# Underwater glider for shallow survey and teaching

**Who and why**
- A marine institute's vehicle team builds and runs a small fleet in lakes and coastal bays.
- The glider surveys by changing its buoyancy and gliding on wings, with no propeller.
- Students and technicians must see the mechanisms at work, and any water inside, while the hull is shut.

**Volume:** 5 a year.

**Work**
- Depth 20 m, sealed to IP68, in fresh water and in the sea.
- Carries 15 kg of instruments, exchanged without opening the dry hull.
- Glides down and up at 30° or steeper, at 0.25 m/s or more, and turns both ways.
- Runs 48 hours between charges, at up to ten dives an hour.
- At the surface it takes a position fix and sends data, with the antenna at least 100 mm clear of calm water.

**Safety**
- It comes up from 20 m without main power, even with 10 litres of leaked water aboard.
- It also comes up if its controller stops.
- Drives can be made dead from outside, with the hull shut.
- No more than 30 V DC anywhere, charging included.

**Size and handling**
- Within 4.2 m long, 1.8 m wide and 0.9 m high, for the trailer.
- No more than 170 kg in air, for the davit. The team lifts in two slings and has a trolley.
- Test dives run on a light tether made fast near the tail. It may snatch at 300 N. A bright marker belongs there too.

**Environment**
- Water 0 to 25 °C with silt; on deck up to 40 °C.
- Waves may push water past it at 1 m/s from any side.

**Must fit**
- The team's underwater connectors: 7/16-20 UNF, with face seals.
- Instruments on 24 V and RS-485.

**Maker**
- An institute workshop with ordinary machine tools and printers. Regional suppliers offer casting, moulding, sheet work, welding, composites, rubber, gears, coatings and circuit boards.

---

## What 20 m does to the hull

Twenty metres is 0.2 MPa. The hull has to be transparent over its whole working length, so the pressure vessel is a cast acrylic tube, 310 mm outside and 280 inside. As a long tube it buckles at 2E/(1−ν²)·(t/D)³ = 6,490 × (15/295)³ = 0.85 MPa, four times the load. Creep will eat into that: the sum has to be redone with the creep modulus.

The end load at the 284 mm seals is 0.2 × 63,300 mm² = 12.7 kN. I keep it off the acrylic: four lines of 16 mm rods hold the caps apart, and the tube floats between foam rings.

- Each line carries 3.2 kN. A 650 mm guide rod buckles at about 14 kN.
- The narrowest contact, between rod shoulder and aluminium disc, is 38 mm², so 84 MPa.
- The tube outgrows the steel by 0.09 mm per kelvin. A 40 K swing takes 3.6 mm of the two 3 mm gaps.

The diameter comes from the battery. Eight 70 Ah iron phosphate cells give 25.6 V, and 29.2 V on charge, just under 30 V. A cell is 148 mm wide and 105 high, and its lower corners swing at about 107 mm radius. The rods stand just outside that, and the tube outside the rods.

## Choosing how it sinks, tilts and turns

| Choice | Taken | Alternative, sized | Why it loses |
|---|---|---|---|
| Buoyancy | Two 120 mm pistons, 130 mm stroke, 1.47 L each | One 170 mm piston at the nose | 4.5 kN at 20 m; half its stroke shifts trim by 1.47 kg × 745 mm, which costs 42 mm of battery travel |
| Pitch | 26 kg of battery and carriage over 150 mm: ±1.95 kg m | Pump one piston out and the other in: ±1.1 kg m | No net buoyancy is left to glide on |
| Turning | Roll the battery, with a rudder to help | Rudder alone | 0.7 N at 0.25 m/s; wings heeled 30° turn about 2 N of lift sideways at that speed |
| Hull | Clear tube | Metal tube with windows | More seals, and parts of each stroke hidden |
| Fin drive | Sealed servos in the flooded tail | Servos in the dry hull | Two moving shaft seals |

## Four kinds of drive and what they must push

| Axis | Needs | Has |
|---|---|---|
| Piston | 2.3 kN of pressure; 2.9 kN with seal friction (estimate) | 1.2 N m × 76/18 × 2π/5 mm × 0.85 = 5.4 kN peak; rated 4.5 |
| Pitch | 255 N hanging nose down; about 300 with guide friction | 1 N m × 2π/2 mm × 0.175 = 550 N peak; rated 400 |
| Roll | Cells 11.4 kg at 25.5 mm and keel 4.1 kg at 89 mm: 6.5 N m; 7 with the plates | 1 N m × 60 × 0.43 = 26 N m peak; rated 20 |
| Rudder, elevators | Under 1 N m in 1 m/s cross flow | 5 N m |

**Pistons.** A ball screw wastes little energy but runs back. At 20 m it returns 0.43 N m to the gearbox, so the motor has a 0.1 N m brake on its rotor, ahead of the reduction. The nut's two 50 × 72 mm bearings press on the engine disc. At peak thrust its weakest diameter sees about 60 MPa.

**Pitch and roll.** Neither has a brake. Greased steel on bronze holds to about 5.7°: enough for the 16 × 2 trapezoidal screw's lead angle of 2.4°, too close for the worm's 4.8°. Test that under vibration, and add a motor brake if it creeps. The pitch screw runs 186 mm above the guide rods, but the bushes stand 380 mm apart, so friction costs about 20% and the carriage does not jam. A retractile cord takes the pitch stroke, and a flat coil of cable behind the cradle takes the roll.

## Keeping water out, and seeing it if it comes in

Each cap has two O-rings on lands turned in the tube. All wet leads pass through 7/16-20 ports in the caps; the tube is never drilled. Wings, rail and fin hang on three clamped bands with rubber liners, and disc springs keep these tight as the tube shrinks. Our lathes don't take the whole tube, so it is made in two lengths with a cemented step joint under the middle band.

A leak probe sits at the floor of each cap. A magnet plug in the top rail closes a reed switch through the acrylic. Pulling it on deck cuts the drives.

## Coming up when everything else has failed

A 95 g CO2 cartridge holds 2.16 mol. At 0 °C and 0.3 MPa absolute that is 16.3 L. Take off 1.5 kg for a heavy glider and 10 kg of leaked water, and about 5 kg of lift remains. The gas fills a fabric float packed behind the rear cap. A webbing loop right round the float carries its lift to the tail ring, so no glued patch is loaded. A second battery fires it, also when the controller has been silent for a minute.

## Nose and tail

Both cones flood. Instruments bolt to a plate in the nose. Without them, four steel weights take the same holes. Fifteen kilograms of instruments as dense as aluminium weigh 9.4 kg in water against 10.7 for the weights and their trim discs, and small discs make up the difference.

The tether is made fast on a marker reel, held by two clips on a 50 mm laminate boom. A 300 N side snatch puts 106 N m on the boom at its socket, or 22 MPa.

The tail cone is opaque and would hide the fin drive, so it has a window of 288 × 70 mm low on its starboard side. A clear panel covers it, held by six screws with lock nuts. Both servos and their rods show through it. It ends ahead of the rudder's swing, so the tillers on the stocks are seen at a slant.

## Making five a year

| Pieces | Material | Process, and what it asks |
|---|---|---|
| Tube | Acrylic | Lands and joint turned; annealed |
| Caps, cylinders, pistons | 6061-T6 | Turned; the piston's glands in one chucking, the cylinder's bore in another |
| Frame discs | 6061-T6 | Laser-cut flat, then drilled |
| Carriage plates, bands | 6061-T6 | Milled from plate |
| Frame rods, stocks, trunnions, hubs | Stainless 316; the eight end posts 6061-T6 | Turned from bar |
| Bushes, frame pads | Acetal | Turned |
| Wing brackets | Acetal | Milled |
| Wings, dorsal fin | Phenolic laminate | Profiled from 10 mm sheet |
| Cones | HDPE | Rotationally moulded 5 mm thick; seats bored and the tail's window cut afterwards |
| Tail panel | Polycarbonate | 3 mm sheet, formed hot over a wooden plug, then trimmed |
| Rudder, elevators | ASA | Printed solid |
| Float | Coated nylon | Flat panels, welded under tape |

Motors, screws, bearings, cells, seals, sensors, connectors, the 24 V converter and the gas inflator are bought.

## Assembly and service

1. Build each engine on its disc, and the cells into their cradle and carriage.
2. Thread the carriage on the frame, add the engines, and run both pistons, pitch and roll in the open.
3. Wire the rear cap, slide the tube on from ahead, plug in the front cap on its slack leads, and close it.
4. Fit nose, float bay, tail, wings and what the rail carries. The inflator's isolating plug goes in last.

For service, the rail's leads are unplugged, the nose cone, front cap and tube come off, and the frame stays whole. The fin stocks draw out with the tail cone in place.

## Check against the brief

| Target | Verdict |
|---|---|
| 20 m, IP68 | To be tested; buckling factor 4 before creep |
| Mechanisms and water visible | Partly met: screws, gears, battery and any water show, and the fin drive shows through its panel; the pistons run inside metal cylinders. For the buyer to answer: is it enough to see the ball screws, which move with the pistons? |
| 15 kg payload, hull shut | To be tested; the payload must carry discs weighing about 1.3 kg in water on its own mounts |
| Fresh water and sea | Met with ballast: the sea needs 145 L × 0.025 = 3.6 kg more, as one weight inside and twelve discs outside on longer screws |
| 30° glide | To be tested; 1.7 kg m forward against 145 kg × 10 mm of stability gives about 50° |
| 0.25 m/s | To be tested; 7 N along the path suffices up to a drag coefficient of 3 |
| Turns both ways | To be tested |
| 48 hours | To be tested; 1.79 kWh allows 37 W, and the engines' 25 W motors average about 16. The 21 W left won't feed 30 W of instruments throughout: budget the payload's draw. Ten 20 m dives an hour aren't shown: of 360 s each, the glides take 320 at 30° and 0.25 m/s and the piston strokes 113, so work out the overlap |
| Antenna 100 mm clear | To be tested: 165 mm with the hull level and awash, but a few degrees tail down leave less than 100, so test the trim, fix and data link |
| Ascent without main power and with 10 L aboard, or with the controller stopped | To be tested |
| Connectors and instruments | Met: 7/16-20 ports, and RS-485 to the nose; the line follows the battery from 20 to 29 V, so a converter that takes 9 to 36 V holds the feed to the nose at 24 V, up to 1.25 A or 30 W. It loses about a tenth, which comes out of the 37 W |
| 0 to 25 °C, silt, 40 °C on deck | To be tested |
| Drives dead from outside | To be tested: the reed cuts every drive, but the controller can hold them on when dived, and must let go on deck even if its depth sensor fails |
| 30 V | Not shown: 29.2 V at the cells, about 29.7 (estimate) at the charging socket ahead of its diode. The charger's tolerance has to fit in the last 0.3 V, or the charge voltage must come down |
| Trailer | Met: 3,712 × 1,620 × 709 mm, within 4,200 × 1,800 × 900 |
| 170 kg | Met when drained: about 145, and under 160 with payload at sea. Water caught in the flooded nose, bay and tail could pass 170 on the davit, so the draining has to be worked out. Slings fit on bare tube either side of the wing brackets |
| 1 m/s cross flow | To be tested; a wing at its bolt holes sees 53 N × 316 mm / 1,360 mm³ = 12 MPa |
| Tether 300 N, with a marker | To be tested; the marker is on the boom |

Trade-offs, and what stays open:

- Part of the sea ballast is inside, so changing waters means opening the hull.
- The float's own supply stays live after the magnet is pulled, until it is shut down by radio. The float could burst out beside someone on deck, so the inflator's lead runs through an isolating plug under the bay, pulled from outside with the bay shut. The crew must remember to pull it, and put it back just before launch, once the radio reports the firing switch off. This hazard is open: the buyer must say whether memory will do, or an interlock is needed. The plug has two pins and the charger four, so neither fits the other's socket. The controller refuses to dive unless 10 mA pass through plug and solenoid; that puts at most 0.6 V on a solenoid that needs 10. The test source is held to 1 V, as several volts could drive the 10 mA through sea water in an empty socket.
- The glide angle hangs on 10 mm of stability, which each ballasting must reproduce.
- One set screw locks each fin stock to its tiller. A second lock must be added before release.
- The beacon in the boom clears the water only when the glider hangs nose down from its float.

design.py (build123d, millimetres) builds the pieces and their assembly, and ends with product, the parts list, where each made piece names the folder of its shop programs. Its other words: bodies: what moves as one, the first standing still; joins: how the copies of a body hold; joints: a tree, each at 0 in the pose drawn; stops: copies that meet at the end of a range; loops: pins that close a linkage; couples: gears, screws, belts and cables; springs: their two ends; cables: drawn only; order: each copy with the way it comes from, and how far; show: about six seconds of the product at work; yearly: how many are made in a year; spec: the ratings, loads, sizes and flows of such a product; drives: what moves each axis; tools: tool points with their payload; balances: it walks, flies, swims or balances. Part 1 of 6:

FILE: design.py
"""Clear-hull underwater glider with two piston engines, a shifting and rolling battery, rudder and elevators."""

import functools
import math
import re
from collections import namedtuple

from build123d import *


# ---------------------------------------------------------------- holes and turned sections

PITCH = {3: 0.5, 4: 0.7, 5: 0.8, 6: 1.0, 8: 1.25, 10: 1.5, 12: 1.75}
CLEARANCE = {3: 3.4, 4: 4.5, 5: 5.5, 6: 6.6, 8: 9.0, 10: 11.0}
COUNTERBORE = {3: 6.5, 4: 8.0, 5: 10.0, 6: 11.0, 8: 15.0}
POINT = 0.3  # length of a drill's point, in diameters
RUN_OUT = 3  # pitches drilled beyond a blind thread
EDGE_BREAK, CORNER_BREAK = 0.5, 1  # chamfer and corner radius of the cut edges that a hand meets on deck
PIN_GRIP, BEARING_GRIP = 0.03, 0.01  # a pressed pin's hole is reamed under size, a bearing's seat ground over
UP, DOWN, AHEAD, ASTERN, STARBOARD, PORT = (0, 0, 1), (0, 0, -1), (-1, 0, 0), (1, 0, 0), (0, 1, 0), (0, -1, 0)

Drilled = namedtuple("Drilled", "at along d depth blind pitch reamed sink recess", defaults=(False, 0, False, 0, None))
Turned = namedtuple("Turned", "start outside inside chamfer", defaults=((), 0.5))  # steps: (d, to z) or (d, to d, to z)


def polar(r, degrees):
    return (r * math.cos(math.radians(degrees)), r * math.sin(math.radians(degrees)))


def circle_of(r, count, first=0, centre=(0, 0)):
    return [(centre[0] + x, centre[1] + y) for x, y in (polar(r, first + 360 * k / count) for k in range(count))]


def corners_of(dx, dy, centre=(0, 0)):
    return [(centre[0] + i * dx / 2, centre[1] + j * dy / 2) for i, j in ((1, 1), (-1, 1), (-1, -1), (1, -1))]


def pair_of(dx, centre=(0, 0)):
    return [(centre[0] + i * dx / 2, centre[1]) for i in (1, -1)]


def from_top(points, z):
    return [((x, y, z), DOWN) for x, y in points]


def from_below(points, z=0):
    return [((x, y, z), UP) for x, y in points]


def radial(r, z, count, first=0):
    return [((x * r, y * r, z), (-x, -y, 0)) for x, y in circle_of(1, count, first)]


def plain(spots, d, depth, blind=False):
    return [Drilled(at, along, d, depth, blind) for at, along in spots]


def clear(spots, m, depth):
    return plain(spots, CLEARANCE[m], depth)


def tapped(spots, m, depth, blind=False, pitch=None):
    return [Drilled(at, along, m, depth, blind, pitch or PITCH[m]) for at, along in spots]


def reamed(spots, d, depth, blind=False):
    return [Drilled(at, along, d, depth, blind, reamed=True) for at, along in spots]


def sunk(spots, m, depth):
    return [Drilled(at, along, CLEARANCE[m], depth, sink=round(2.24 * m + 0.2, 1)) for at, along in spots]


def deburred(holes, size=EDGE_BREAK):
    return [hole._replace(sink=hole.d + 2 * size) for hole in holes]


def recessed(spots, m, depth, deep):
    return [Drilled(at, along, CLEARANCE[m], depth, recess=(COUNTERBORE[m], deep)) for at, along in spots]


def core_of(hole):
    """The drill that opens a hole, and how deep its full diameter goes."""
    if hole.pitch:
        return round(hole.d - hole.pitch + 0.001, 1), hole.depth + RUN_OUT * hole.pitch * hole.blind
    if hole.reamed:
        return round(hole.d - (0.2 if hole.d <= 13 else 0.5), 1), hole.depth + 1.0 * hole.blind
    return hole.d, hole.depth


def face_through(points):
    return Face(Wire.make_polygon([(r, 0, z) for k, (r, z) in enumerate(points) if (r, z) != points[k - 1]]))


def drill(holes):
    """Cuts the holes from the piece that is being built."""
    cutters = []
    for hole in holes:
        r, (core, deep) = hole.d / 2, core_of(hole)
        mouth = [(r, 0)]
        if hole.sink:
            mouth = [(hole.sink / 2, 0), (r, hole.sink / 2 - r)]
        if hole.recess:
            mouth = [(hole.recess[0] / 2, 0), (hole.recess[0] / 2, hole.recess[1]), (r, hole.recess[1])]
        end = [(core / 2, hole.depth), (core / 2, deep), (0, deep + POINT * core)] if hole.blind else [(0, hole.depth)]
        cutter = Solid.revolve(face_through([(0, 0), *mouth, (r, hole.depth), *end]), 360, Axis.Z)
        cutters.append(Plane(hole.at, z_dir=hole.along).location * cutter)
    add(cutters, mode=Mode.SUBTRACT)


def contour(start, steps, chamfer, side):
    """One flank of a turned section as (r, z), with a chamfer on each edge that faces an end. side: 1 outside, -1 inside."""
    points, z = [], start
    for step in steps:
        points += [(step[0] / 2, z), (step[-2] / 2, z := step[-1])]
    out = []
    for k, (r, z) in enumerate(points):
        onward = k % 2 == 0
        beside, rest = (points[k - 1:k], points[:k]) if onward else (points[k + 1:k + 2], points[k + 1:])
        size = min([chamfer, *(0.6 * abs(r - q) for q, _ in beside)])
        if r and size > 0.15 and r == points[k ^ 1][0] and all(side * (r - q) > 0 for q, _ in rest):
            out += [(r - side * size, z), (r, z + size)] if onward else [(r, z - size), (r - side * size, z)]
        elif not out or out[-1] != (r, z):
            out.append((r, z))
    return out


def flanks(shape):
    inside = shape.inside or [(0, shape.outside[-1][-1])]
    return contour(shape.start, shape.outside, shape.chamfer, 1), contour(shape.start, inside, shape.chamfer, -1)


def half_section(shape):
    outside, inside = flanks(shape)
    return face_through(outside + inside[::-1])


def thread(male, d, start, end, pitch=None):
    return {"male": male, "d": d, "pitch": pitch or PITCH[d], "from": list(start), "to": list(end)}


def stud(d, z0, z1, pitch=None):
    return thread(True, d, (0, 0, z0), (0, 0, z1), pitch)


def threads_of(holes):
    return [thread(False, h.d, h.at, Vector(h.at) + Vector(h.along) * h.depth, h.pitch) for h in holes if h.pitch]


# ---------------------------------------------------------------- hull (x from the nose tip, y and z from the hull's axis)

AXIS = 204  # the rudder's tip is the lowest point; ashore the hull lies in a trolley, and it is lifted in two slings
HULL_D, HULL_BORE = 310, 280  # as cast, within 1.5; the bore is measured on each tube, and the frame's pads follow it
TUBE_FROM, TUBE_TO, BAY_TO, BODY_LENGTH, BOOM_TO = 440, 2100, 2340, 3000, 3690
TUBE_PLAY, CUSHION_T = 3, 4  # the frame holds the caps apart; the acrylic grows with heat between two foam rings
LAND_D, LAND_TO = 284, 44  # the seal lands clean up in any cast bore, and pass the pads; a 20 degree lead-in opens them
LAND = [(LAND_D + 4, LAND_D, TUBE_PLAY + 5.5), (LAND_D, LAND_TO), (LAND_D, HULL_BORE, LAND_TO + 8)]
# No lathe takes the whole tube: it is cut in two, both lengths are turned, and a step joint under the middle band joins them again at their match marks
SPLICE_X, SPLICE_LAP, SPLICE_D, CEMENT_LINE = 1388, 20, 295, 0.1
FRONT_SHOULDER, REAR_MOUTH = SPLICE_X - TUBE_FROM, TUBE_TO - SPLICE_X
FRONT_TUBE = Turned(TUBE_PLAY, [(HULL_D, FRONT_SHOULDER), (SPLICE_D, FRONT_SHOULDER + SPLICE_LAP)], [*LAND, (HULL_BORE, FRONT_SHOULDER + SPLICE_LAP)])
REAR_TUBE = Turned(TUBE_PLAY, [(HULL_D, REAR_MOUTH)], [*LAND, (HULL_BORE, REAR_MOUTH - SPLICE_LAP), (SPLICE_D + 2 * CEMENT_LINE, REAR_MOUTH)])
GROMMET_SEAT, CONDUIT_D, CONDUIT_WALL = 22, 16, 1.5
SKIN, CONE_WALL = 4, 5  # walls of the bay ring and the cones
SKIN_SEAT, SKIN_SEAT_DEPTH, SKIN_LEAD_IN = 304, 30, (0.8, 3)  # their seats are bored after rolling or moulding
SKIN_SPIGOT = SKIN_SEAT - 0.4
SKIN_SCREWS = 6
SEAL_CORD, SEAL_GROOVE, SEAL_DEPTH = 5.33, 6.6, 4.35

# End caps: z runs inward from the tube's end
CAP_RIM, CAP_FLANGE, CAP_WET, CAP_LIP, CAP_DRY = -40, -12, 14, 20, 40
CAP_SPIGOT, CAP_ROOT, CAP_SEALS = LAND_D - 0.6, LAND_D - 2 * SEAL_DEPTH, (15, 26)
CYLINDER_SEAT = 136
CAP = Turned(CAP_RIM,
             [(SKIN_SPIGOT, CAP_FLANGE), (HULL_D, 0), *(s for z in CAP_SEALS for s in ((CAP_SPIGOT, z), (CAP_ROOT, z + SEAL_GROOVE))),
              (CAP_SPIGOT, CAP_DRY - 4), (CAP_SPIGOT, CAP_SPIGOT - 2.2, CAP_DRY)],
             [(281, CAP_FLANGE), (262, CAP_WET), (110, CAP_LIP), (CYLINDER_SEAT, CAP_DRY - 4), (CYLINDER_SEAT, CYLINDER_SEAT + 3, CAP_DRY)])
ROD_PLACES = corners_of(172, 172)
PORT_D, PORT_PITCH, PORT_PLACES = 11.11, 1.27, [polar(95, angle) for angle in (0, 30, 60, 120, 180, 240, 300)]  # 7/16-20 UNF connector ports
FRONT_PORTS, REAR_PORTS = ("CTD", "payload", "compass", "altimeter", "relief", "depth", "vent"), ("rudder", "satellite", "radio", "acoustic", "elevator", "inflator", "charge")
GRILLE_D, GRILLE_T, GRILLE_FIELD, GRILLE_SLOTS, GRILLE_PLACES = 164, 2, 104, (3, 7, 13), circle_of(76, 4, 45)  # slots: width, pitch, count; they keep cloth and fingers from the piston
GRILLE_BOLTS = clear(from_below(GRILLE_PLACES), 4, GRILLE_T)
LEAK_PROBE, LEAK_PLACE, LEAK_SCREWS = (30, 12, 6), (0, -131), 20  # 3 over the floor of the bore at each end, where a leak runs in a glide
LEAK_BOLTS = clear(from_top(pair_of(LEAK_SCREWS), LEAK_PROBE[2]), 3, LEAK_PROBE[2])
NOSE_POST_PLACES, ANODE_PLACE = circle_of(105, 3, 90), (0, -105)
CAP_SKIN_Z = (CAP_RIM + CAP_FLANGE) / 2
CAP_BOLTS = plain(from_below(ROD_PLACES, CAP_WET), 8.4, CAP_DRY - CAP_WET)  # close holes, as seats for bonded seals
CAP_PORTS = tapped(from_below(PORT_PLACES, CAP_WET), PORT_D, CAP_DRY - CAP_WET, pitch=PORT_PITCH)
CAP_MOUNTS = tapped(from_below([*NOSE_POST_PLACES, ANODE_PLACE], CAP_WET), 8, 15, True)
CAP_GRILLE_HOLES = tapped(from_below(GRILLE_PLACES, CAP_WET), 4, 10, True)
CAP_LEAK_HOLES = tapped(from_top(pair_of(LEAK_SCREWS, LEAK_PLACE), CAP_DRY), 3, 8, True)
CAP_SKIN_HOLES = tapped(radial(SKIN_SPIGOT / 2, CAP_SKIN_Z, SKIN_SCREWS), 5, 12)
CAP_HOLES = CAP_BOLTS + CAP_PORTS + CAP_MOUNTS + CAP_GRILLE_HOLES + CAP_LEAK_HOLES + CAP_SKIN_HOLES
# A key on the rear cap's flange stands in the rail's fork: it clocks bands, wings, fin and power magnet to the frame
RAIL_KEY, RAIL_KEY_T, RAIL_KEY_TONGUE, RAIL_KEY_SCREWS = (46, 8), 10, 16, 34
CAP_KEY_HOLES = tapped([((x, y, CAP_FLANGE / 2), (0, -1, 0)) for x, y in pair_of(RAIL_KEY_SCREWS, (0, HULL_D / 2))], 5, 14, True)
RAIL_KEY_BOLTS = clear([((x, y + RAIL_KEY[1], RAIL_KEY_T / 2), (0, -1, 0)) for x, y in pair_of(RAIL_KEY_SCREWS, (0, HULL_D / 2))], 5, RAIL_KEY[1] + 2)

# Cones: z is the station
NOSE_TO = TUBE_FROM + CAP_FLANGE
NOSE_ARCS = [(55, 45), (210, 64)]  # radius, and the angle that the outline has turned through at the arc's end
NOSE_SHOULDER = sum(r * (polar(1, to)[1] - polar(1, start)[1]) for (r, to), start in zip(NOSE_ARCS, (0, NOSE_ARCS[0][1])))
NOSE_ARCS.append(((HULL_D / 2 - NOSE_SHOULDER) / (1 - polar(1, NOSE_ARCS[-1][1])[1]), 90))
NOSE_VENT, ALTIMETER_X, PROBE_TIP_D = 385, 280, 10
NOSE_HOLES = (clear(radial(HULL_D / 2, TUBE_FROM + CAP_SKIN_Z, SKIN_SCREWS), 5, SKIN + 1) + plain(radial(HULL_D / 2, NOSE_VENT, 2, 90), 24, 8)
              + plain(from_below([(0, 0)]), PROBE_TIP_D + 2, 8))
NOSE_WINDOW = plain([((0, -HULL_D / 2, ALTIMETER_X), (0, 1, 0))], 50, 30)  # the altimeter looks down through it
TAIL_LEVEL_TO, TAIL_RADIUS, TAIL_ANGLE, TAIL_MOUTH = 2366, 1350, 15, (57, 12)

# Frame: rods screwed end to end through four discs
DISC_D, DISC_T = 274, 10
ENGINE_DISC_Z = 260
FORE_BULKHEAD_X, AFT_BULKHEAD_X = 895, 1555
ROD_D, GUIDE_D, ROD_PILOT, ROD_STUD, ROD_STUD_LENGTH, ROD_PILOT_LENGTH, ROD_RELIEF = 16, 15.85, 12, 10, 26, 8, 3.15
END_POST_LENGTH = ENGINE_DISC_Z - CAP_DRY
FORE_POST_LENGTH = FORE_BULKHEAD_X - (TUBE_FROM + ENGINE_DISC_Z + DISC_T)
AFT_POST_LENGTH = TUBE_TO - ENGINE_DISC_Z - DISC_T - (AFT_BULKHEAD_X + DISC_T)
GUIDE_FROM = FORE_BULKHEAD_X + DISC_T
GUIDE_LENGTH = AFT_BULKHEAD_X - GUIDE_FROM
ROD_THREAD_FROM = ROD_PILOT_LENGTH + ROD_RELIEF


def rod_stud(z):
    return [(ROD_PILOT - 0.04, z + ROD_PILOT_LENGTH), (7.7, z + ROD_THREAD_FROM), (ROD_STUD, z + ROD_STUD_LENGTH)]


def tommy(z, d=ROD_D):
    """The cross hole that a rod is tightened by"""
    return plain(radial(d / 2, z, 1), 5, d)


def end_threads(length, m, depth):
    return tapped(from_below([(0, 0)]) + from_top([(0, 0)], length), m, depth, True)


ROD_SOCKET = tapped(from_below([(0, 0)]), ROD_STUD, 19, True)
END_POST = Turned(0, [(ROD_D, END_POST_LENGTH)])
END_POST_HOLES = ROD_SOCKET + tapped(from_top([(0, 0)], END_POST_LENGTH), 8, 16, True) + tommy(40)
FORE_POST = Turned(0, [(ROD_D, FORE_POST_LENGTH), *rod_stud(FORE_POST_LENGTH)], chamfer=1)
AFT_POST = Turned(0, [(ROD_D, AFT_POST_LENGTH), *rod_stud(AFT_POST_LENGTH)], chamfer=1)
POST_HOLES = ROD_SOCKET + tommy(40)
GUIDE = Turned(-ROD_STUD_LENGTH, [(ROD_STUD, -ROD_THREAD_FROM), (7.7, -ROD_PILOT_LENGTH), (ROD_PILOT - 0.04, 0), (GUIDE_D, GUIDE_LENGTH), *rod_stud(GUIDE_LENGTH)], chamfer=1)
GUIDE_HOLES = tommy(GUIDE_LENGTH - 30, GUIDE_D)
FRAME_PAD = Turned(-7, [(5.1, 0), (9, HULL_BORE / 2 - DISC_D / 2 - 0.3)])  # keeps the discs off the acrylic, which shuts it in
DISC_ROD_HOLES = reamed(from_top(ROD_PLACES, DISC_T), ROD_PILOT, DISC_T)
DISC_PAD_HOLES = plain(radial(DISC_D / 2, DISC_T / 2, 4), 5, 8, True)
WEIGHT_D, WEIGHT_LENGTH, WEIGHT_PLACES = 50, 136, [(0, -105), (52, -92), (-52, -92)]  # coarse ballast, 2.1 kg each
WEIGHT_HOLES = tapped(from_below([(0, 0)]), 8, 18, True)
TRIM_DISC_D, TRIM_DISC_T, TRIM_DISCS = 60, 6, 3  # fine ballast outside the hull, 0.12 kg each in water, stacked at the nose and on the tail ring
HARNESS_PLACE = (-108, 54)

# Boards and small bought units
BOARD_T, SPACER, BOARD_INSET = 1.6, 6, 4
DRIVE_BOARD, MAIN_BOARD = (80, 50), (150, 110)
PLUG_HEIGHT, VOLTS = 9, 25.6
CONVERTER = (51, 26, 10)  # on the middle of the main board, clear of the plugs; it holds the instruments' feed at 24 V
DRIVE_PLUGS = {"bus": (-23, 19.5), "bus out": (-8.5, 19.5), "motor": (22, 19.5), "encoder": (-24, -20), "position": (-12, -20), "limit": (-1, -20)}
MAIN_PLUGS = {"switch": (-68, 28), "battery": (-68, 10), "roll bus": (-68, -8), "fore bus": (-68, -24), "nose": (-68, -39),
              "reserve": (-52, 49), "limit": (-26, 49), "fore leak": (-52, -49), "satellite": (-8, -49), "radio": (8, -49), "aft leak": (52, -49),
              "acoustic": (68, 39), "inflator": (68, 26), "elevator": (68, 12), "aft bus": (68, -4), "rudder": (68, -20), "charge": (68, -36)}
SWITCH_D, SWITCH_PITCH, SWITCH_LENGTH, SWITCH_GAP = 8, 1, 46, 2
WIRE_SENSOR, WIRE_SENSOR_SCREWS, WIRE_ANCHOR = (30, 30, 32), 22, 6
WIRE_SENSOR_HOLES = tapped(from_below(pair_of(WIRE_SENSOR_SCREWS)), 3, 8)


def board_holes(size, centre=(0, 0), turned=False):
    return corners_of(*[side - 2 * BOARD_INSET for side in (size[::-1] if turned else size)], centre)


def switch_hole(place, t):
    return tapped(from_top([place], t), SWITCH_D, t, pitch=SWITCH_PITCH)


# ---------------------------------------------------------------- buoyancy engines (z as on the caps)

ENGINE_BORE, CYLINDER_D, STROKE, PISTON_LENGTH = 120, 140, 130, 56  # 1.47 litres each
PISTON_Z = CAP_LIP + STROKE / 2
HEAD_Z = CAP_LIP + STROKE + PISTON_LENGTH
HEAD_SPIGOT = 4
CYLINDER_Z = CAP_LIP + 0.5
CYLINDER_LENGTH = HEAD_Z + HEAD_SPIGOT - CYLINDER_Z
CYLINDER_SEAL_Z, CYLINDER_SPIGOT, CYLINDER_ROOT = 5, CYLINDER_SEAT - 0.1, CYLINDER_SEAT - 2 * SEAL_DEPTH
CYLINDER = Turned(0, [(CYLINDER_SPIGOT, CYLINDER_SEAL_Z), (CYLINDER_ROOT, CYLINDER_SEAL_Z + SEAL_GROOVE), (CYLINDER_SPIGOT, 21), (CYLINDER_D, CYLINDER_LENGTH)],
                  [(ENGINE_BORE, CYLINDER_LENGTH - 3), (ENGINE_BORE, ENGINE_BORE + 2, CYLINDER_LENGTH)])
HEAD_SCREW_PLACES, VENT_PLACES = circle_of(65, 4, 45), circle_of(48, 2, 90)
CYLINDER_HOLES = tapped(from_top(HEAD_SCREW_PLACES, CYLINDER_LENGTH), 5, 12, True)
PISTON_D, PISTON_ROOT, PISTON_SEALS = ENGINE_BORE - 0.4, ENGINE_BORE - 2 * 4.65, (12, 43)  # glands for sliding rings, AS568-348: 13% squeeze, 73% fill
GUIDE_RING_Z, GUIDE_RING_WIDTH, GUIDE_RING_ROOT = 26, 10, ENGINE_BORE - 3
WIPER_Z, WIPER_WIDTH, WIPER_ROOT = 3, 5, ENGINE_BORE - 8  # its lip pushes silt ahead of the seals
PISTON = Turned(0, [(ENGINE_BORE - 4, WIPER_Z), (WIPER_ROOT, WIPER_Z + WIPER_WIDTH), (PISTON_D, PISTON_SEALS[0]), (PISTON_ROOT, PISTON_SEALS[0] + SEAL_GROOVE),
                    (PISTON_D, GUIDE_RING_Z), (GUIDE_RING_ROOT, GUIDE_RING_Z + GUIDE_RING_WIDTH), (PISTON_D, PISTON_SEALS[1]), (PISTON_ROOT, PISTON_SEALS[1] + SEAL_GROOVE),
                    (PISTON_D, PISTON_LENGTH)], [(96, 24), (0, PISTON_LENGTH)])
PISTON_STUD = 16
PISTON_HOLES = tapped(from_top([(0, 0)], PISTON_LENGTH), 12, PISTON_STUD + 3, True)
THRUST_BEARING, THRUST_SHOULDER, THRUST_RECESS = (50, 72, 12), 66, 3  # 6910
THRUST_Z = ENGINE_DISC_Z + THRUST_RECESS - 2 * THRUST_BEARING[2]
HEAD_LENGTH = ENGINE_DISC_Z - HEAD_Z
HEAD = Turned(0, [(ENGINE_BORE - 0.05, HEAD_SPIGOT), (CYLINDER_D, HEAD_LENGTH)], [(THRUST_SHOULDER, THRUST_Z - HEAD_Z - 0.2), (THRUST_BEARING[1], HEAD_LENGTH)])
HEAD_HOLES = clear(from_top(HEAD_SCREW_PLACES, HEAD_LENGTH), 5, HEAD_LENGTH - HEAD_SPIGOT) + plain(from_top(VENT_PLACES, HEAD_LENGTH), 6, HEAD_LENGTH)
BALL_SCREW_D, BALL_LEAD, BALL_NUT_D, BALL_FLANGE, BALL_NUT_PLACES = 16, 5, 28, 10, circle_of(19, 4, 45)  # SFU1605 nut
BALL_NUT_HOLES = clear(from_below(BALL_NUT_PLACES, -BALL_FLANGE), 5, BALL_FLANGE)
SLEEVE_FLANGE, SLEEVE_SPIGOT = 6, 26
SLEEVE_Z, WHEEL_Z, WHEEL_T = THRUST_Z - SLEEVE_FLANGE, ENGINE_DISC_Z + DISC_T + 2, 10
SLEEVE_LENGTH = WHEEL_Z - SLEEVE_Z
SLEEVE_SEAT = THRUST_BEARING[0] + BEARING_GRIP
SLEEVE = Turned(0, [(56, SLEEVE_FLANGE), (SLEEVE_SEAT, SLEEVE_LENGTH), (SLEEVE_SPIGOT - 0.03, SLEEVE_LENGTH + 6)], [(BALL_NUT_D, 33), (18, SLEEVE_LENGTH + 6)])
WHEEL_SCREW_PLACES = circle_of(19, 4)
SLEEVE_HOLES = tapped(from_below(BALL_NUT_PLACES) + from_top(WHEEL_SCREW_PLACES, SLEEVE_LENGTH), 5, 12, True)
SLEEVE_RING_Z = ENGINE_DISC_Z + THRUST_RECESS
SLEEVE_RING = Turned(0, [(56, WHEEL_Z - SLEEVE_RING_Z - 0.2)], [(THRUST_BEARING[0] + 0.2, WHEEL_Z - SLEEVE_RING_Z - 0.2)], 0.3)
MODULE, WHEEL_TEETH, PINION_TEETH, BACKLASH = 2, 76, 18, 0.12
MOTOR_PLACE = (MODULE * (WHEEL_TEETH + PINION_TEETH) / 2, 0)
WHEEL = Turned(0, [(MODULE * (WHEEL_TEETH + 2), WHEEL_T)], [(SLEEVE_SPIGOT, WHEEL_T)])
WHEEL_BOLTS = clear(from_top(WHEEL_SCREW_PLACES, WHEEL_T), 5, WHEEL_T)
WHEEL_HOLES = WHEEL_BOLTS + plain(from_top(circle_of(48, 6, 30), WHEEL_T), 25, WHEEL_T)
ENGINE_MOTOR, ENGINE_PILOT, ENGINE_SHAFT, ENGINE_MOTOR_CIRCLE = (42, 125), 22, (8, 30), 35
PINION_Z, PINION_FACE, PINION_HUB, PINION_LENGTH = WHEEL_Z - 1, WHEEL_T + 2, 22, 20
PINION = Turned(0, [(MODULE * (PINION_TEETH + 2), PINION_FACE), (PINION_HUB + 2, PINION_HUB, PINION_FACE + 1), (PINION_HUB, PINION_LENGTH)], [(ENGINE_SHAFT[0], PINION_LENGTH)])
PINION_HOLES = tapped(radial(PINION_HUB / 2, 16, 1), 4, 8)
SHAFT_FLAT = 0.5
YOKE_T, YOKE_ARM, YOKE_ROD_D, YOKE_ROD_LENGTH, YOKE_FLATS = 8, 100, 12, 172, (10, 8)
YOKE_HEAD, YOKE_WIDTH = (28, 72), 26
BALL_SCREW_LENGTH = 222
YOKE_Z = PISTON_Z + PISTON_LENGTH + BALL_SCREW_LENGTH
ENGINE_WIRE_PLACE, ENGINE_SWITCH_PLACE, ENGINE_BOARD_PLACE = (-YOKE_ARM, 28), (-YOKE_ARM, -26), (0, 101)
YOKE_HOLES = tapped(from_below([ENGINE_WIRE_PLACE]), 3, YOKE_T)
YOKE_ROD = Turned(0, [(YOKE_ROD_D, YOKE_ROD_LENGTH)], chamfer=1)
YOKE_ROD_HOLES = tapped(from_below([(0, 0)]), 6, 12, True)
TRAY_Z, TRAY_T, TRAY_TONGUES = 45, 3, 180
ENGINE_CABLE_PLACES, LOW_CABLE_PLACE = pair_of(116, (0, 104)), (114, -40)
ENGINE_DISC_WINDOWS = [(0, 0, THRUST_SHOULDER), *((*place, GROMMET_SEAT) for place in (*ENGINE_CABLE_PLACES, LOW_CABLE_PLACE))]
DISC_HEAD_BOLTS = recessed(from_top(HEAD_SCREW_PLACES, DISC_T), 5, DISC_T, 5.5)
DISC_MOTOR_BOLTS = sunk(from_top(circle_of(ENGINE_MOTOR_CIRCLE / 2, 4, 45, MOTOR_PLACE), DISC_T), 4, DISC_T)
DISC_YOKE_BOLT = clear(from_below([(-YOKE_ARM, 0)]), 6, DISC_T)
DISC_SENSOR_BOLTS = clear(from_top(pair_of(WIRE_SENSOR_SCREWS, ENGINE_WIRE_PLACE), DISC_T), 3, DISC_T)
DISC_BOARD_HOLES = tapped(from_below(board_holes(DRIVE_BOARD, ENGINE_BOARD_PLACE)), 3, DISC_T)
DISC_WEIGHT_BOLTS = clear(from_top(WEIGHT_PLACES, DISC_T), 8, DISC_T)
ENGINE_DISC_HOLES = (DISC_ROD_HOLES + DISC_PAD_HOLES + DISC_HEAD_BOLTS + DISC_MOTOR_BOLTS + DISC_YOKE_BOLT + DISC_SENSOR_BOLTS + DISC_BOARD_HOLES + DISC_WEIGHT_BOLTS
                     + reamed(from_top([MOTOR_PLACE], DISC_T), ENGINE_PILOT, DISC_T) + switch_hole(ENGINE_SWITCH_PLACE, DISC_T)
                     + plain(from_top([*VENT_PLACES, ENGINE_WIRE_PLACE, *corners_of(TRAY_TONGUES, 2 * TRAY_Z + TRAY_T)], DISC_T), 6, DISC_T))

# ---------------------------------------------------------------- pitch carriage and roll cradle

PITCH_RANGE, ROLL_RANGE = (-10, 140), 90
BUFFER_D, BUFFER_T, BUSH_FLANGE, BUSH_SEAT = 28, 10, 6, 20
CARRIAGE_D, CARRIAGE_T = 272, 15
CARRIAGE_X = GUIDE_FROM + BUFFER_T + BUSH_FLANGE - PITCH_RANGE[0]
BARB_D, BARB_FROM, BARB_TO = BUSH_SEAT + 0.6, CARRIAGE_T + 0.2, CARRIAGE_T + 3  # keeps the bush in when the cold shrinks it
GUIDE_BUSH = Turned(-BUSH_FLANGE, [(26, 0), (BUSH_SEAT + 0.06, BARB_FROM), (BARB_D, BARB_FROM + 0.8), (BARB_D, BUSH_SEAT - 0.6, BARB_TO)], [(ROD_D, BARB_TO)])
CELLS, CELL, CELL_FLOOR, TERMINAL_SPAN, TERMINAL_HEIGHT, LINK_T, LINK_WIDTH = 8, (39, 148, 105), -78, 110, 6, 2, 18
CELL_HOLES = tapped(from_top([(0, TERMINAL_SPAN / 2), (0, -TERMINAL_SPAN / 2)], CELL[2] + TERMINAL_HEIGHT), 6, 8)
PAD_T, PAD_SQUEEZED = 6, 4  # firm foam
SEPARATOR_T, CELL_LINER_T, CELL_LINER_BEND, CELL_LINER_TOP = 0.5, 1, 1.5, -5  # they insulate the cells' cases; spare separators shim a short stack
CELL_PITCH, CELL_TOP, CELL_LINER_WIDTH = CELL[0] + SEPARATOR_T, CELL_FLOOR + CELL[2], CELL[1] + 0.4 + 2 * CELL_LINER_T
CRADLE_T, CRADLE_R, CRADLE_WIDTH, CRADLE_TOP, CRADLE_CROWN = 8, 108, 176, 62, 128
TRUNNION_FLANGE, TRUNNION_COLLAR, TRUNNION_PILOT, ROLL_BEARING, ROLL_SHOULDER = 8, 3, 16, (20, 42, 12), 37  # 6004
CRADLE_GAP = TRUNNION_FLANGE + TRUNNION_COLLAR
CRADLE_X = CARRIAGE_X + CARRIAGE_T + CRADLE_GAP
CRADLE_SPAN = CELLS * CELL_PITCH - SEPARATOR_T + 2 * PAD_SQUEEZED
CRADLE_TO = CRADLE_X + CRADLE_SPAN + 2 * CRADLE_T
CELL_STATIONS = [CRADLE_X + CRADLE_T + PAD_SQUEEZED + CELL[0] / 2 + k * CELL_PITCH for k in range(CELLS)]
CARRIAGE_SPAN = CRADLE_TO - CRADLE_X + 2 * CRADLE_GAP + 0.2
CARRIAGE_AFT_X = CARRIAGE_X + CARRIAGE_T + CARRIAGE_SPAN
CARRIAGE_TO = CARRIAGE_AFT_X + CARRIAGE_T
COLLAR_X = CARRIAGE_TO + BUSH_FLANGE + PITCH_RANGE[1] + BUFFER_T
CARRIAGE_TIE_PLACES, CRADLE_TIE_PLACES = [(124, 0), (-124, 0), (0, -124)], pair_of(CELL_LINER_WIDTH + 10.2, (0, -25))
CARRIAGE_TIE, CARRIAGE_TIE_HOLES = Turned(0, [(12, CARRIAGE_SPAN)]), end_threads(CARRIAGE_SPAN, 6, 12)
CRADLE_TIE, CRADLE_TIE_HOLES = Turned(0, [(10, CRADLE_SPAN)]), end_threads(CRADLE_SPAN, 6, 12)
KEEL, KEEL_SCREWS = (80, 20), 50
KEEL_Z = CELL_FLOOR - CELL_LINER_T - KEEL[1] / 2
KEEL_HOLES = tapped(from_below(pair_of(KEEL_SCREWS)) + from_top(pair_of(KEEL_SCREWS), CRADLE_SPAN), 6, 12, True)
CELL_BAR, CELL_BAR_SPAN, BAR_PAD, BAR_PAD_SQUEEZED = (12, 14), 144, (8, 3), 2  # two bars hold the cells down by their shoulders, and carry the terminal cover
CELL_BAR_Z = CELL_TOP + BAR_PAD_SQUEEZED + CELL_BAR[1] / 2
CELL_BAR_PLACES, LID_Z = pair_of(CELL_BAR_SPAN, (0, CELL_BAR_Z)), CELL_BAR_Z + CELL_BAR[1] / 2
LID_T, LID_SLOT, LID_SCREWS = 2, (86, 60), [CRADLE_SPAN / 2 + k * 130 for k in (-1, 0, 1)]  # slot for the leads: from, width
CELL_BAR_HOLES = end_threads(CRADLE_SPAN, 4, 14) + tapped([((0, CELL_BAR[1] / 2, z), (0, -1, 0)) for z in LID_SCREWS], 3, 8, True)
LID_BOLTS = clear(from_top([(x, y) for y, _ in CELL_BAR_PLACES for x in LID_SCREWS], LID_T), 3, LID_T)
ROLL_LEAD_PLACE, ROLL_LEAD_RADII, ROLL_LEAD_EXIT = (0, 41), (42, 59), (-58, 56)  # behind the cradle the battery lead lies like a clock spring, and takes the roll
FENCE_R, FENCE_WALL, FENCE_T, FENCE_GATE = 74, 8, 8, (118, 168)  # a fence keeps the lead in as it unwinds; the lead leaves by the gate between these angles
FENCE_PLACES = [polar(FENCE_R, 180 + k * 140) for k in range(3)]
FENCE_HOLES = tapped(from_top(FENCE_PLACES, FENCE_T), 3, FENCE_T)
# A retractile cord takes the pitch stroke; a rod through it keeps it off the worm
CORD_D, CORD_PLACE, CORD_RADIUS, CORD_TURNS, CORD_TAIL, CORD_LIFT = 8, (26, 109), 15, 7.5, 40, 5
CORD_GUIDE, CORD_GUIDE_HOLES = Turned(0, [(12, 260)], chamfer=1), tapped(from_below([(0, 0)]), 6, 12, True)
CORD_CLIP_Y, CORD_CLIP_ARM, CORD_CLIP_T = CORD_PLACE[0] - CORD_TAIL + 10, 12, 2
CORD_CLIP_PLACES = [(CORD_CLIP_Y, CORD_PLACE[1] + s * CORD_RADIUS - CORD_CLIP_ARM) for s in (1, -1)]  # on the carriage, on the aft bulkhead
CORD_CLIP_BOLT = clear(from_top([(0, 0)], CORD_CLIP_T), 4, CORD_CLIP_T)
TRUNNION_PLACES, PROTECTION, PROTECTION_Z, PROTECTION_SCREWS = circle_of(21, 4, 45), (124, 14, 100), 53, 80
PROTECTION_HOLES = tapped(from_below(pair_of(PROTECTION_SCREWS)), 4, 10)
STOP_R, STOP_D, STOP_PROUD, STOP_ANGLE = 54, 8, 9, ROLL_RANGE + 10.5  # the stop pins stand ahead of the cradle, away from the lead, and meet at 92 degrees
CRADLE_TRUNNION_BOLTS = sunk(from_top(TRUNNION_PLACES, CRADLE_T), 5, CRADLE_T)  # z = 0 is the outer face
CRADLE_BOLTS = clear(from_below([*CRADLE_TIE_PLACES, *pair_of(KEEL_SCREWS, (0, KEEL_Z))]), 6, CRADLE_T)
CRADLE_BAR_BOLTS = clear(from_below(CELL_BAR_PLACES), 4, CRADLE_T)
CRADLE_PROTECTION_BOLTS = clear(from_below(pair_of(PROTECTION_SCREWS, (0, PROTECTION_Z))), 4, CRADLE_T)
CRADLE_HOLES = (CRADLE_TRUNNION_BOLTS + CRADLE_BOLTS + CRADLE_BAR_BOLTS + CRADLE_PROTECTION_BOLTS + reamed(from_top([(0, 0)], CRADLE_T), TRUNNION_PILOT, CRADLE_T)
                + reamed(from_top([(0, -STOP_R)], CRADLE_T), STOP_D - PIN_GRIP, CRADLE_T))
TRUNNION_SEAT = ROLL_BEARING[0] + BEARING_GRIP
TRUNNION_STEPS = [(TRUNNION_PILOT - 0.03, 0), (56, TRUNNION_FLANGE), (25, CRADLE_GAP), (TRUNNION_SEAT, CRADLE_GAP + ROLL_BEARING[2] + 1)]
TRUNNION = Turned(-6, TRUNNION_STEPS)
TRUNNION_HOLES = tapped(from_top(TRUNNION_PLACES, TRUNNION_FLANGE), 5, TRUNNION_FLANGE)

WORM_MODULE, WORM_TEETH, WORM_PITCH_D, WORM_BACKLASH = 1.5, 60, 18, 0.15
WORM_ANGLE = math.degrees(math.asin(WORM_MODULE / WORM_PITCH_D))  # under 5 degrees: it holds the battery without a brake
WORM_LEAD = round(math.pi * WORM_MODULE / math.cos(math.radians(WORM_ANGLE)), 3)
WORM_WHEEL_PITCH_D = WORM_MODULE * WORM_TEETH / math.cos(math.radians(WORM_ANGLE))
WORM_Z, WORM_OFF = round((WORM_PITCH_D + WORM_WHEEL_PITCH_D) / 2, 2), 22
WORM_BEARING, WORM_SPAN, WORM_THREAD, WORM_NECK = (12, 24, 6), 80, 28, 14  # 6901
WORM_JOURNAL, WORM_SEAT = WORM_SPAN / 2 - WORM_BEARING[2] - 0.1, WORM_BEARING[0] + BEARING_GRIP  # 0.2 of end play
WORM_D, WORM_CREST = WORM_PITCH_D + 2 * WORM_MODULE, 20  # the thread runs out over a cone at each end
WORM = Turned(-WORM_SPAN / 2, [(WORM_SEAT, -WORM_JOURNAL), (WORM_NECK, -WORM_THREAD / 2), (WORM_NECK, WORM_D, -WORM_CREST / 2), (WORM_D, WORM_CREST / 2),
                               (WORM_D, WORM_NECK, WORM_THREAD / 2), (WORM_NECK, WORM_JOURNAL), (WORM_SEAT, WORM_SPAN / 2)], chamfer=0.3)
ROLL_MOTOR, ROLL_PILOT, ROLL_SHAFT, ROLL_MOTOR_CIRCLE, WORM_FLANGE_T = (32, 66), 16, (6, 20), 26, 5
WORM_SET_HOLE = tapped(radial(WORM_NECK / 2, 28, 1), 4, 5)
WORM_HOLES = reamed(from_top([(0, 0)], WORM_SPAN / 2), ROLL_SHAFT[0], 17, True) + WORM_SET_HOLE
WORM_WHEEL_FACE, WORM_WHEEL_HUB, WORM_WHEEL_BORE, WHEEL_PIN_D, WHEEL_PIN_Z = 12, 30, 18, 5, -12.5  # z = 0 is the worm's plane
WORM_WHEEL = Turned(-19, [(WORM_WHEEL_HUB, -WORM_WHEEL_FACE / 2), (round(WORM_WHEEL_PITCH_D + 2 * WORM_MODULE, 1), WORM_WHEEL_FACE / 2)], [(WORM_WHEEL_BORE, WORM_WHEEL_FACE / 2)])
WORM_WHEEL_HOLES = reamed(radial(WORM_WHEEL_HUB / 2, WHEEL_PIN_Z, 1), WHEEL_PIN_D, WORM_WHEEL_HUB)
WORM_X = CARRIAGE_TO + WORM_OFF
BRACKET_WIDTH, BRACKET_HEIGHT, BRACKET_BASE, BRACKET_CHEEK = 32, 2 * WORM_OFF, 8, 8
SENSOR_PLATE_T, MAGNET, MAGNET_GAP = 3, (6, 3), 1.5  # magnetised across
DRIVE_TRUNNION_LENGTH = CARRIAGE_TO + BRACKET_HEIGHT + SENSOR_PLATE_T - MAGNET_GAP - CRADLE_TO
DRIVE_TRUNNION = Turned(-6, [*TRUNNION_STEPS[:-1], (TRUNNION_SEAT, WORM_X + WORM_WHEEL.start - CRADLE_TO), (WORM_WHEEL_BORE - 0.02, DRIVE_TRUNNION_LENGTH)])
DRIVE_TRUNNION_HOLES = (TRUNNION_HOLES + reamed(radial(WORM_WHEEL_BORE / 2, WORM_X + WHEEL_PIN_Z - CRADLE_TO, 1), WHEEL_PIN_D - PIN_GRIP, WORM_WHEEL_BORE)
                        + plain(from_top([(0, 0)], DRIVE_TRUNNION_LENGTH), MAGNET[0] + 0.1, MAGNET[1], True))
BRACKET_SCREWS, FLANGE_SCREWS, SENSOR_PLATE_SCREWS = (55, 23), (22, 34), WORM_SPAN - BRACKET_CHEEK
BRACKET_BOLTS = clear(from_top(corners_of(*BRACKET_SCREWS), BRACKET_BASE), 4, BRACKET_BASE)
BRACKET_HOLES = (BRACKET_BOLTS + tapped(from_top(pair_of(SENSOR_PLATE_SCREWS), BRACKET_HEIGHT), 3, 6, True)
                 + reamed([((WORM_SPAN / 2, 0, WORM_OFF), (-1, 0, 0))], WORM_BEARING[1], WORM_SPAN)
                 + tapped([((s * WORM_SPAN / 2, y, z), (-s, 0, 0)) for s in (1, -1) for y, z in corners_of(*FLANGE_SCREWS, (0, WORM_OFF))], 3, 7, True))
FLANGE_BOLTS = clear(from_top(corners_of(*FLANGE_SCREWS[::-1]), WORM_FLANGE_T), 3, WORM_FLANGE_T)
FLANGE_MOTOR_BOLTS = sunk(from_below(pair_of(ROLL_MOTOR_CIRCLE)), 3, WORM_FLANGE_T)
FLANGE_HOLES = FLANGE_BOLTS + FLANGE_MOTOR_BOLTS + reamed(from_below([(0, 0)]), ROLL_PILOT, WORM_FLANGE_T)
ANGLE_SENSOR, ANGLE_SENSOR_SCREWS = (36, 14), 28
ANGLE_SENSOR_HOLES = tapped(from_below(pair_of(ANGLE_SENSOR_SCREWS)), 3, 7)
SENSOR_PLATE_BOLTS = clear(from_top(pair_of(SENSOR_PLATE_SCREWS, (0, WORM_Z)), SENSOR_PLATE_T), 3, SENSOR_PLATE_T)
SENSOR_BOLTS = clear(from_below(pair_of(ANGLE_SENSOR_SCREWS)), 3, SENSOR_PLATE_T)

LEAD_PLACE, LEAD_D, LEAD, LEAD_LENGTH = (0, 100), 16, 2, 215  # Tr16 x 2: at 2.4 degrees it locks itself even when well greased
LEAD_NUT_D, LEAD_NUT_FLANGE, LEAD_NUT_CIRCLE = 24, 8, 36
LEAD_NUT_HOLES = tapped(from_top(circle_of(LEAD_NUT_CIRCLE / 2, 4, 45), 0), 5, LEAD_NUT_FLANGE)
LEAD_BEARING, LEAD_SHOULDER = (12, 28, 8), 24  # 7001
NEMA, NEMA_SCREWS, NEMA_PILOT, NEMA_FLANGE, NEMA_SHAFT, NEMA_LENGTH = 57, 47.14, 38.1, 5, (8, 21), 76  # NEMA 23 face
BLOCK_SIDE, BLOCK_LENGTH, COUPLING, COUPLING_Z = 60, 60, (20, 25), 25  # z runs forward from the bulkhead
NEMA_PLACES = corners_of(NEMA_SCREWS, NEMA_SCREWS)
STEPPER_HOLES = clear(from_top(NEMA_PLACES, NEMA_FLANGE), 4, NEMA_FLANGE)
BLOCK_HOLES = (tapped(from_below(NEMA_PLACES) + from_top(NEMA_PLACES, BLOCK_LENGTH), 4, 12, True) + plain(from_below([(0, 0)]), LEAD_SHOULDER, BLOCK_LENGTH)
               + plain([((0, BLOCK_SIDE / 2, COUPLING_Z + COUPLING[1] - 5), (0, -1, 0))], 10, BLOCK_SIDE / 2))
COUPLING_HOLES = tapped([s for z in (5, COUPLING[1] - 5) for s in radial(COUPLING[0] / 2, z, 1, 90)], 4, 7)
COLLAR_T = 12  # DIN 705
COLLAR_HOLES = tapped(radial(BUFFER_D / 2, COLLAR_T / 2, 1, 90), 6, 7.5)
PITCH_WIRE_PLACE, PITCH_SWITCH_PLACE, PITCH_BOARD_PLACE, ROLL_BOARD_PLACE = (-52, 70), (52, 70), (85, -5), (-85, -10)
CARRIAGE_BUSH_HOLES = reamed(from_top(ROD_PLACES[2:], CARRIAGE_T), BUSH_SEAT, CARRIAGE_T)
CARRIAGE_WINDOWS = [(0, 0, ROLL_SHOULDER), (*ROD_PLACES[0], 22), (*ROD_PLACES[1], 22), (*HARNESS_PLACE, CONDUIT_D + 6), (0, -78, 56)]
FRONT_PLATE_WINDOWS = [*CARRIAGE_WINDOWS, (76, -24, 56), (-76, -24, 56)]
AFT_PLATE_WINDOWS = [*CARRIAGE_WINDOWS, (*ROLL_LEAD_EXIT, 38), (*CORD_PLACE, 16)]
FRONT_TIE_BOLTS = clear(from_below(CARRIAGE_TIE_PLACES), 6, CARRIAGE_T)
AFT_TIE_BOLTS = clear(from_top(CARRIAGE_TIE_PLACES, CARRIAGE_T), 6, CARRIAGE_T)
LEAD_NUT_BOLTS = clear(from_top(circle_of(LEAD_NUT_CIRCLE / 2, 4, 45, LEAD_PLACE), CARRIAGE_T), 5, CARRIAGE_T)
CARRIAGE_WIRE_HOLE = tapped(from_below([PITCH_WIRE_PLACE]), 3, CARRIAGE_T)
STOP_PLACES = [polar(STOP_R, -90 + s * STOP_ANGLE) for s in (1, -1)]
FRONT_PLATE_HOLES = (CARRIAGE_BUSH_HOLES + FRONT_TIE_BOLTS + LEAD_NUT_BOLTS + CARRIAGE_WIRE_HOLE + plain(from_top([LEAD_PLACE], CARRIAGE_T), LEAD_NUT_D + 0.5, CARRIAGE_T)
                     + reamed(from_top(STOP_PLACES, CARRIAGE_T), STOP_D - PIN_GRIP, CARRIAGE_T))
FENCE_BOLTS = recessed(from_top(FENCE_PLACES, CARRIAGE_T), 3, CARRIAGE_T, 3.1)
ROLL_BOARD_HOLES = tapped(from_top(board_holes(DRIVE_BOARD, ROLL_BOARD_PLACE, True), CARRIAGE_T), 3, CARRIAGE_T)
AFT_PLATE_HOLES = (CARRIAGE_BUSH_HOLES + AFT_TIE_BOLTS + ROLL_BOARD_HOLES + FENCE_BOLTS
                   + tapped(from_top([*corners_of(*BRACKET_SCREWS, (0, WORM_Z)), CORD_CLIP_PLACES[0]], CARRIAGE_T), 4, CARRIAGE_T))

# Bulkheads, trays and the reserve pack
BLOCK_BOLTS = clear(from_top(corners_of(NEMA_SCREWS, NEMA_SCREWS, LEAD_PLACE), DISC_T), 4, DISC_T)
PITCH_SENSOR_BOLTS = clear(from_top(pair_of(WIRE_SENSOR_SCREWS, PITCH_WIRE_PLACE), DISC_T), 3, DISC_T)
PITCH_BOARD_HOLES = tapped(from_below(board_holes(DRIVE_BOARD, PITCH_BOARD_PLACE, True)), 3, DISC_T)
FORE_BULKHEAD_HOLES = (DISC_ROD_HOLES + DISC_PAD_HOLES + BLOCK_BOLTS + PITCH_SENSOR_BOLTS + PITCH_BOARD_HOLES + switch_hole(PITCH_SWITCH_PLACE, DISC_T)
                       + plain(from_top([PITCH_WIRE_PLACE], DISC_T), 6, DISC_T))
FORE_BULKHEAD_WINDOWS = [(*LEAD_PLACE, LEAD_SHOULDER), (*HARNESS_PLACE, GROMMET_SEAT), (0, 0, 90), (-88, -15, 60), (0, -90, 60)]
RESERVE, RESERVE_Z, RESERVE_PLATE_T, RESERVE_SCREWS = (132, 34, 75), -72, 3, (80, 40)
RESERVE_PLATE_X = AFT_BULKHEAD_X - RESERVE[2] - PAD_SQUEEZED - RESERVE_PLATE_T
RESERVE_PLACES, AFT_SWITCH_PLACE = corners_of(*RESERVE_SCREWS, (0, RESERVE_Z)), (56, -44)
REED_PLACE, REED_PROUD, CORD_EXIT = (0, 128), 16, (-36, 94)  # the power switch is a dry reed, closed through the tube by the plug straight over it in the rail
AFT_PAD_HOLES = plain([s for first in (60, 120) for s in radial(DISC_D / 2, DISC_T / 2, 2, first)], 5, 8, True)  # they leave the crown to the reed
RESERVE_OUTLINE = [(-66, -100), (66, -100), (66, -34), (46, -34), (32, -44), (24, -54), (-24, -54), (-32, -44), (-50, -44), (-66, -60)]  # its corner clears the roll board
RESERVE_BOLTS = clear(from_below(RESERVE_PLACES), 5, RESERVE_PLATE_T)
RESERVE_PLATE_HOLES = RESERVE_BOLTS + switch_hole(AFT_SWITCH_PLACE, RESERVE_PLATE_T)
TRAY_WIDTH, TRAY_FLANGE, TRAY_BEND, TRAY_NOTCH, TRAY_TONGUE, TRAY_SCREWS, TRAY_SCREW_Z = 196, 28, 3, (28, 140), (9, 4.8), 130, 19
TRAY_LENGTH = AFT_POST_LENGTH - 1

MAIN_BOARD_PLACE, MODEM, MODEM_SCREWS = (108, 0), (110, 50, 22), 90
MODEM_PLACES = [(MAIN_BOARD_PLACE[0], y) for y in (28, -28)]
MODEM_HOLES = tapped(from_below(pair_of(MODEM_SCREWS)), 3, 8)
TRAY_BOLTS = clear([((TRAY_T, y, TRAY_SCREW_Z), AHEAD) for y in (TRAY_SCREWS / 2, -TRAY_SCREWS / 2)], 5, TRAY_T)
TRAY_MODEM_BOLTS = clear(from_below([p for place in MODEM_PLACES for p in pair_of(MODEM_SCREWS, place)]), 3, TRAY_T)
TRAY_BOARD_HOLES = tapped(from_top(board_holes(MAIN_BOARD, MAIN_BOARD_PLACE), TRAY_T), 3, TRAY_T)
CORD_GUIDE_BOLT = clear(from_top([CORD_PLACE], DISC_T), 6, DISC_T)
AFT_BULKHEAD_HOLES = (DISC_ROD_HOLES + AFT_PAD_HOLES + CORD_GUIDE_BOLT + switch_hole(REED_PLACE, DISC_T) + tapped(from_top(CORD_CLIP_PLACES[1:], DISC_T), 4, DISC_T)
                      + tapped(from_top([*RESERVE_PLACES, *corners_of(TRAY_SCREWS, 2 * (TRAY_Z + TRAY_SCREW_Z))], DISC_T), 5, DISC_T))
AFT_BULKHEAD_WINDOWS = [(*CORD_EXIT, 38), (*HARNESS_PLACE, GROMMET_SEAT), (0, 0, 76), (85, 0, 64), (-85, 0, 64)]

# ---------------------------------------------------------------- bands, wings and rail

LINER_T, BAND_T, BAND_PAD, BAND_PAD_WIDTH, BAND_GAP, BAND_EAR = 2, 6, 170, 30, 6, (10, 184)
BANDS = [(914, 40), (1385, 25), (1918, 25)]  # station, width
LINER_SQUEEZE = 0.3  # between band and tube, half on each face
LINER_BORE, BAND_BORE = HULL_D - LINER_SQUEEZE, HULL_D + 2 * (LINER_T - LINER_SQUEEZE)
BAND_EAR_Z, BAND_SPRINGS = -177, (12.5, 6.2, 9.5)  # disc springs keep the bands tight as cold and depth shrink the tube


def band_holes(width):
    """The clamp screw's holes, then the seats of the brackets and the rail."""
    ears = BAND_GAP / 2 + BAND_EAR[0]
    return (clear([((ears, BAND_EAR_Z, width / 2), (-1, 0, 0))], 6, BAND_EAR[0]) + deburred(tapped([((-ears, BAND_EAR_Z, width / 2), (1, 0, 0))], 6, BAND_EAR[0]))
            + tapped(radial(BAND_PAD, width / 2, 4)[:3], 8, BAND_PAD - BAND_BORE / 2 + 0.5))


WING_X, CHORD, WING_T, WING_ROOT, WING_TIP = 1270, 140, 10, 165, 810
WING_NOSE, WING_FLAT, WING_EDGE = 20, 88, 1.6  # section
WING_BOLT_X, WING_BOLT_Y, WING_DOWEL = (30, 78), 14, 6
WING_DOWEL_X = sum(WING_BOLT_X) / 2
WING_BOLTS = clear(from_below([(x, WING_BOLT_Y) for x in WING_BOLT_X], -WING_T / 2), 8, WING_T)
WING_HOLES = WING_BOLTS + plain(from_below([(WING_DOWEL_X, WING_BOLT_Y)], -WING_T / 2), WING_DOWEL + 0.2, WING_T)
STRAKE_FROM, STRAKE_NOSE, STRAKE_STEP, STRAKE_TO = 876, 924, 1256, 1440
STRAKE_IN, STRAKE_BAR, STRAKE_OUT, STRAKE_T, STRAKE_CHAMFER = 162, 194, 222, 30, 2
STRAKE_SEAT, LIMITER_D, WASHER = 12, 12, (16, 8.4, 1.6)  # a steel sleeve takes each band screw's squeeze


def strake_holes(side):
    """Screws into the two bands, the wing's bolts and its dowel; x is the station."""
    bands = [Drilled((x + w / 2, side * y, 0), (0, -side, 0), LIMITER_D + 0.3, y - BAND_PAD, recess=(WASHER[0] + 1, y - BAND_PAD - STRAKE_SEAT))
             for (x, w), y in zip(BANDS, (STRAKE_OUT, STRAKE_BAR))]
    root = side * (WING_ROOT + WING_BOLT_Y)
    return (bands + tapped(from_below([(WING_X + x, root) for x in WING_BOLT_X], -STRAKE_T / 2), 8, 22, True)
            + reamed(from_below([(WING_X + WING_DOWEL_X, root)], -STRAKE_T / 2), WING_DOWEL, 14, True))


RAIL_FROM, RAIL_TO, RAIL = 800, 2128, (50, 8)
FORK_FROM, FORK_WIDTH, FORK_MOUTH = 2090, RAIL_KEY_TONGUE + 0.4, (30, 14)  # it leaves the tube free to grow; mouth: width, length
RAIL_TOP = BAND_PAD + RAIL[1]
STROBE_X, BLADE_X, BLADE_HEIGHT, TRANSDUCER_X = 878, 1670, 308, 1930
ANTENNA, ANTENNA_Y, ANTENNA_GROOVE = (56, 150, 5), 215, (8, 4, 34)  # let into the dorsal fin's port face, 0.17 m clear of the water when surfaced; groove: width, depth, from
# The beacon on the fin's tip stands 0.33 m out of the water when the hull lies awash, and stays out to 25 degrees of trim either way
FIN_BEACON, FIN_BEACON_HEIGHT, FIN_BEACON_SCREWS = (18, 120), 17, pair_of(50, (60, 0))
FIN_BEACON_BOLTS = recessed(from_top(FIN_BEACON_SCREWS, FIN_BEACON_HEIGHT), 3, FIN_BEACON_HEIGHT, 5)
BLADE_TIP_HOLES = tapped([((x, BLADE_HEIGHT, 0), (0, -1, 0)) for x, _ in FIN_BEACON_SCREWS], 3, 10, True)
KEY_X, KEY_D, KEY_PITCH, KEY_REACH = AFT_BULKHEAD_X - 24, 24, 1.5, RAIL_TOP - HULL_D / 2 - 2  # the power switch's magnet plug: 7 mT along a reed that closes at 1.5
TRANSDUCER, TRANSDUCER_SCREWS, TRANSDUCER_EAR, TRANSDUCER_STUB = (92, 42), 116, 5, (24, 68, 18)  # stub: across, out to port, up
TRANSDUCER_HOLES = clear(from_top(pair_of(TRANSDUCER_SCREWS), TRANSDUCER_EAR), 5, TRANSDUCER_EAR)
FOOT, FOOT_T, FOOT_LENGTH, FOOT_SCREWS, FOOT_SCREW_Y, BLADE_LIFT = (20, 30), 3, 100, 84, 12, 2
FOOT_X = BLADE_X + WING_DOWEL_X
FOOT_BOLTS = clear(from_top(pair_of(FOOT_SCREWS, (0, FOOT_SCREW_Y)), FOOT_T), 5, FOOT_T)
FOOT_BLADE_BOLTS = clear([((x - WING_DOWEL_X, FOOT_T, BLADE_LIFT + WING_BOLT_Y), PORT) for x in WING_BOLT_X], 8, FOOT_T)
RAIL_BOLTS = sunk(from_top([(x + w / 2, 0) for x, w in BANDS], RAIL[1]), 8, RAIL[1])
RAIL_HOLES = (RAIL_BOLTS + tapped(from_top([(STROBE_X, 0)], RAIL[1]), 8, RAIL[1]) + tapped(from_top([(KEY_X, 0)], RAIL[1]), KEY_D, RAIL[1], pitch=KEY_PITCH)
              + tapped(from_top([*corners_of(FOOT_SCREWS, WING_T + 2 * FOOT_SCREW_Y, (FOOT_X, 0)), *pair_of(TRANSDUCER_SCREWS, (TRANSDUCER_X, 0))], RAIL[1]), 5, RAIL[1]))
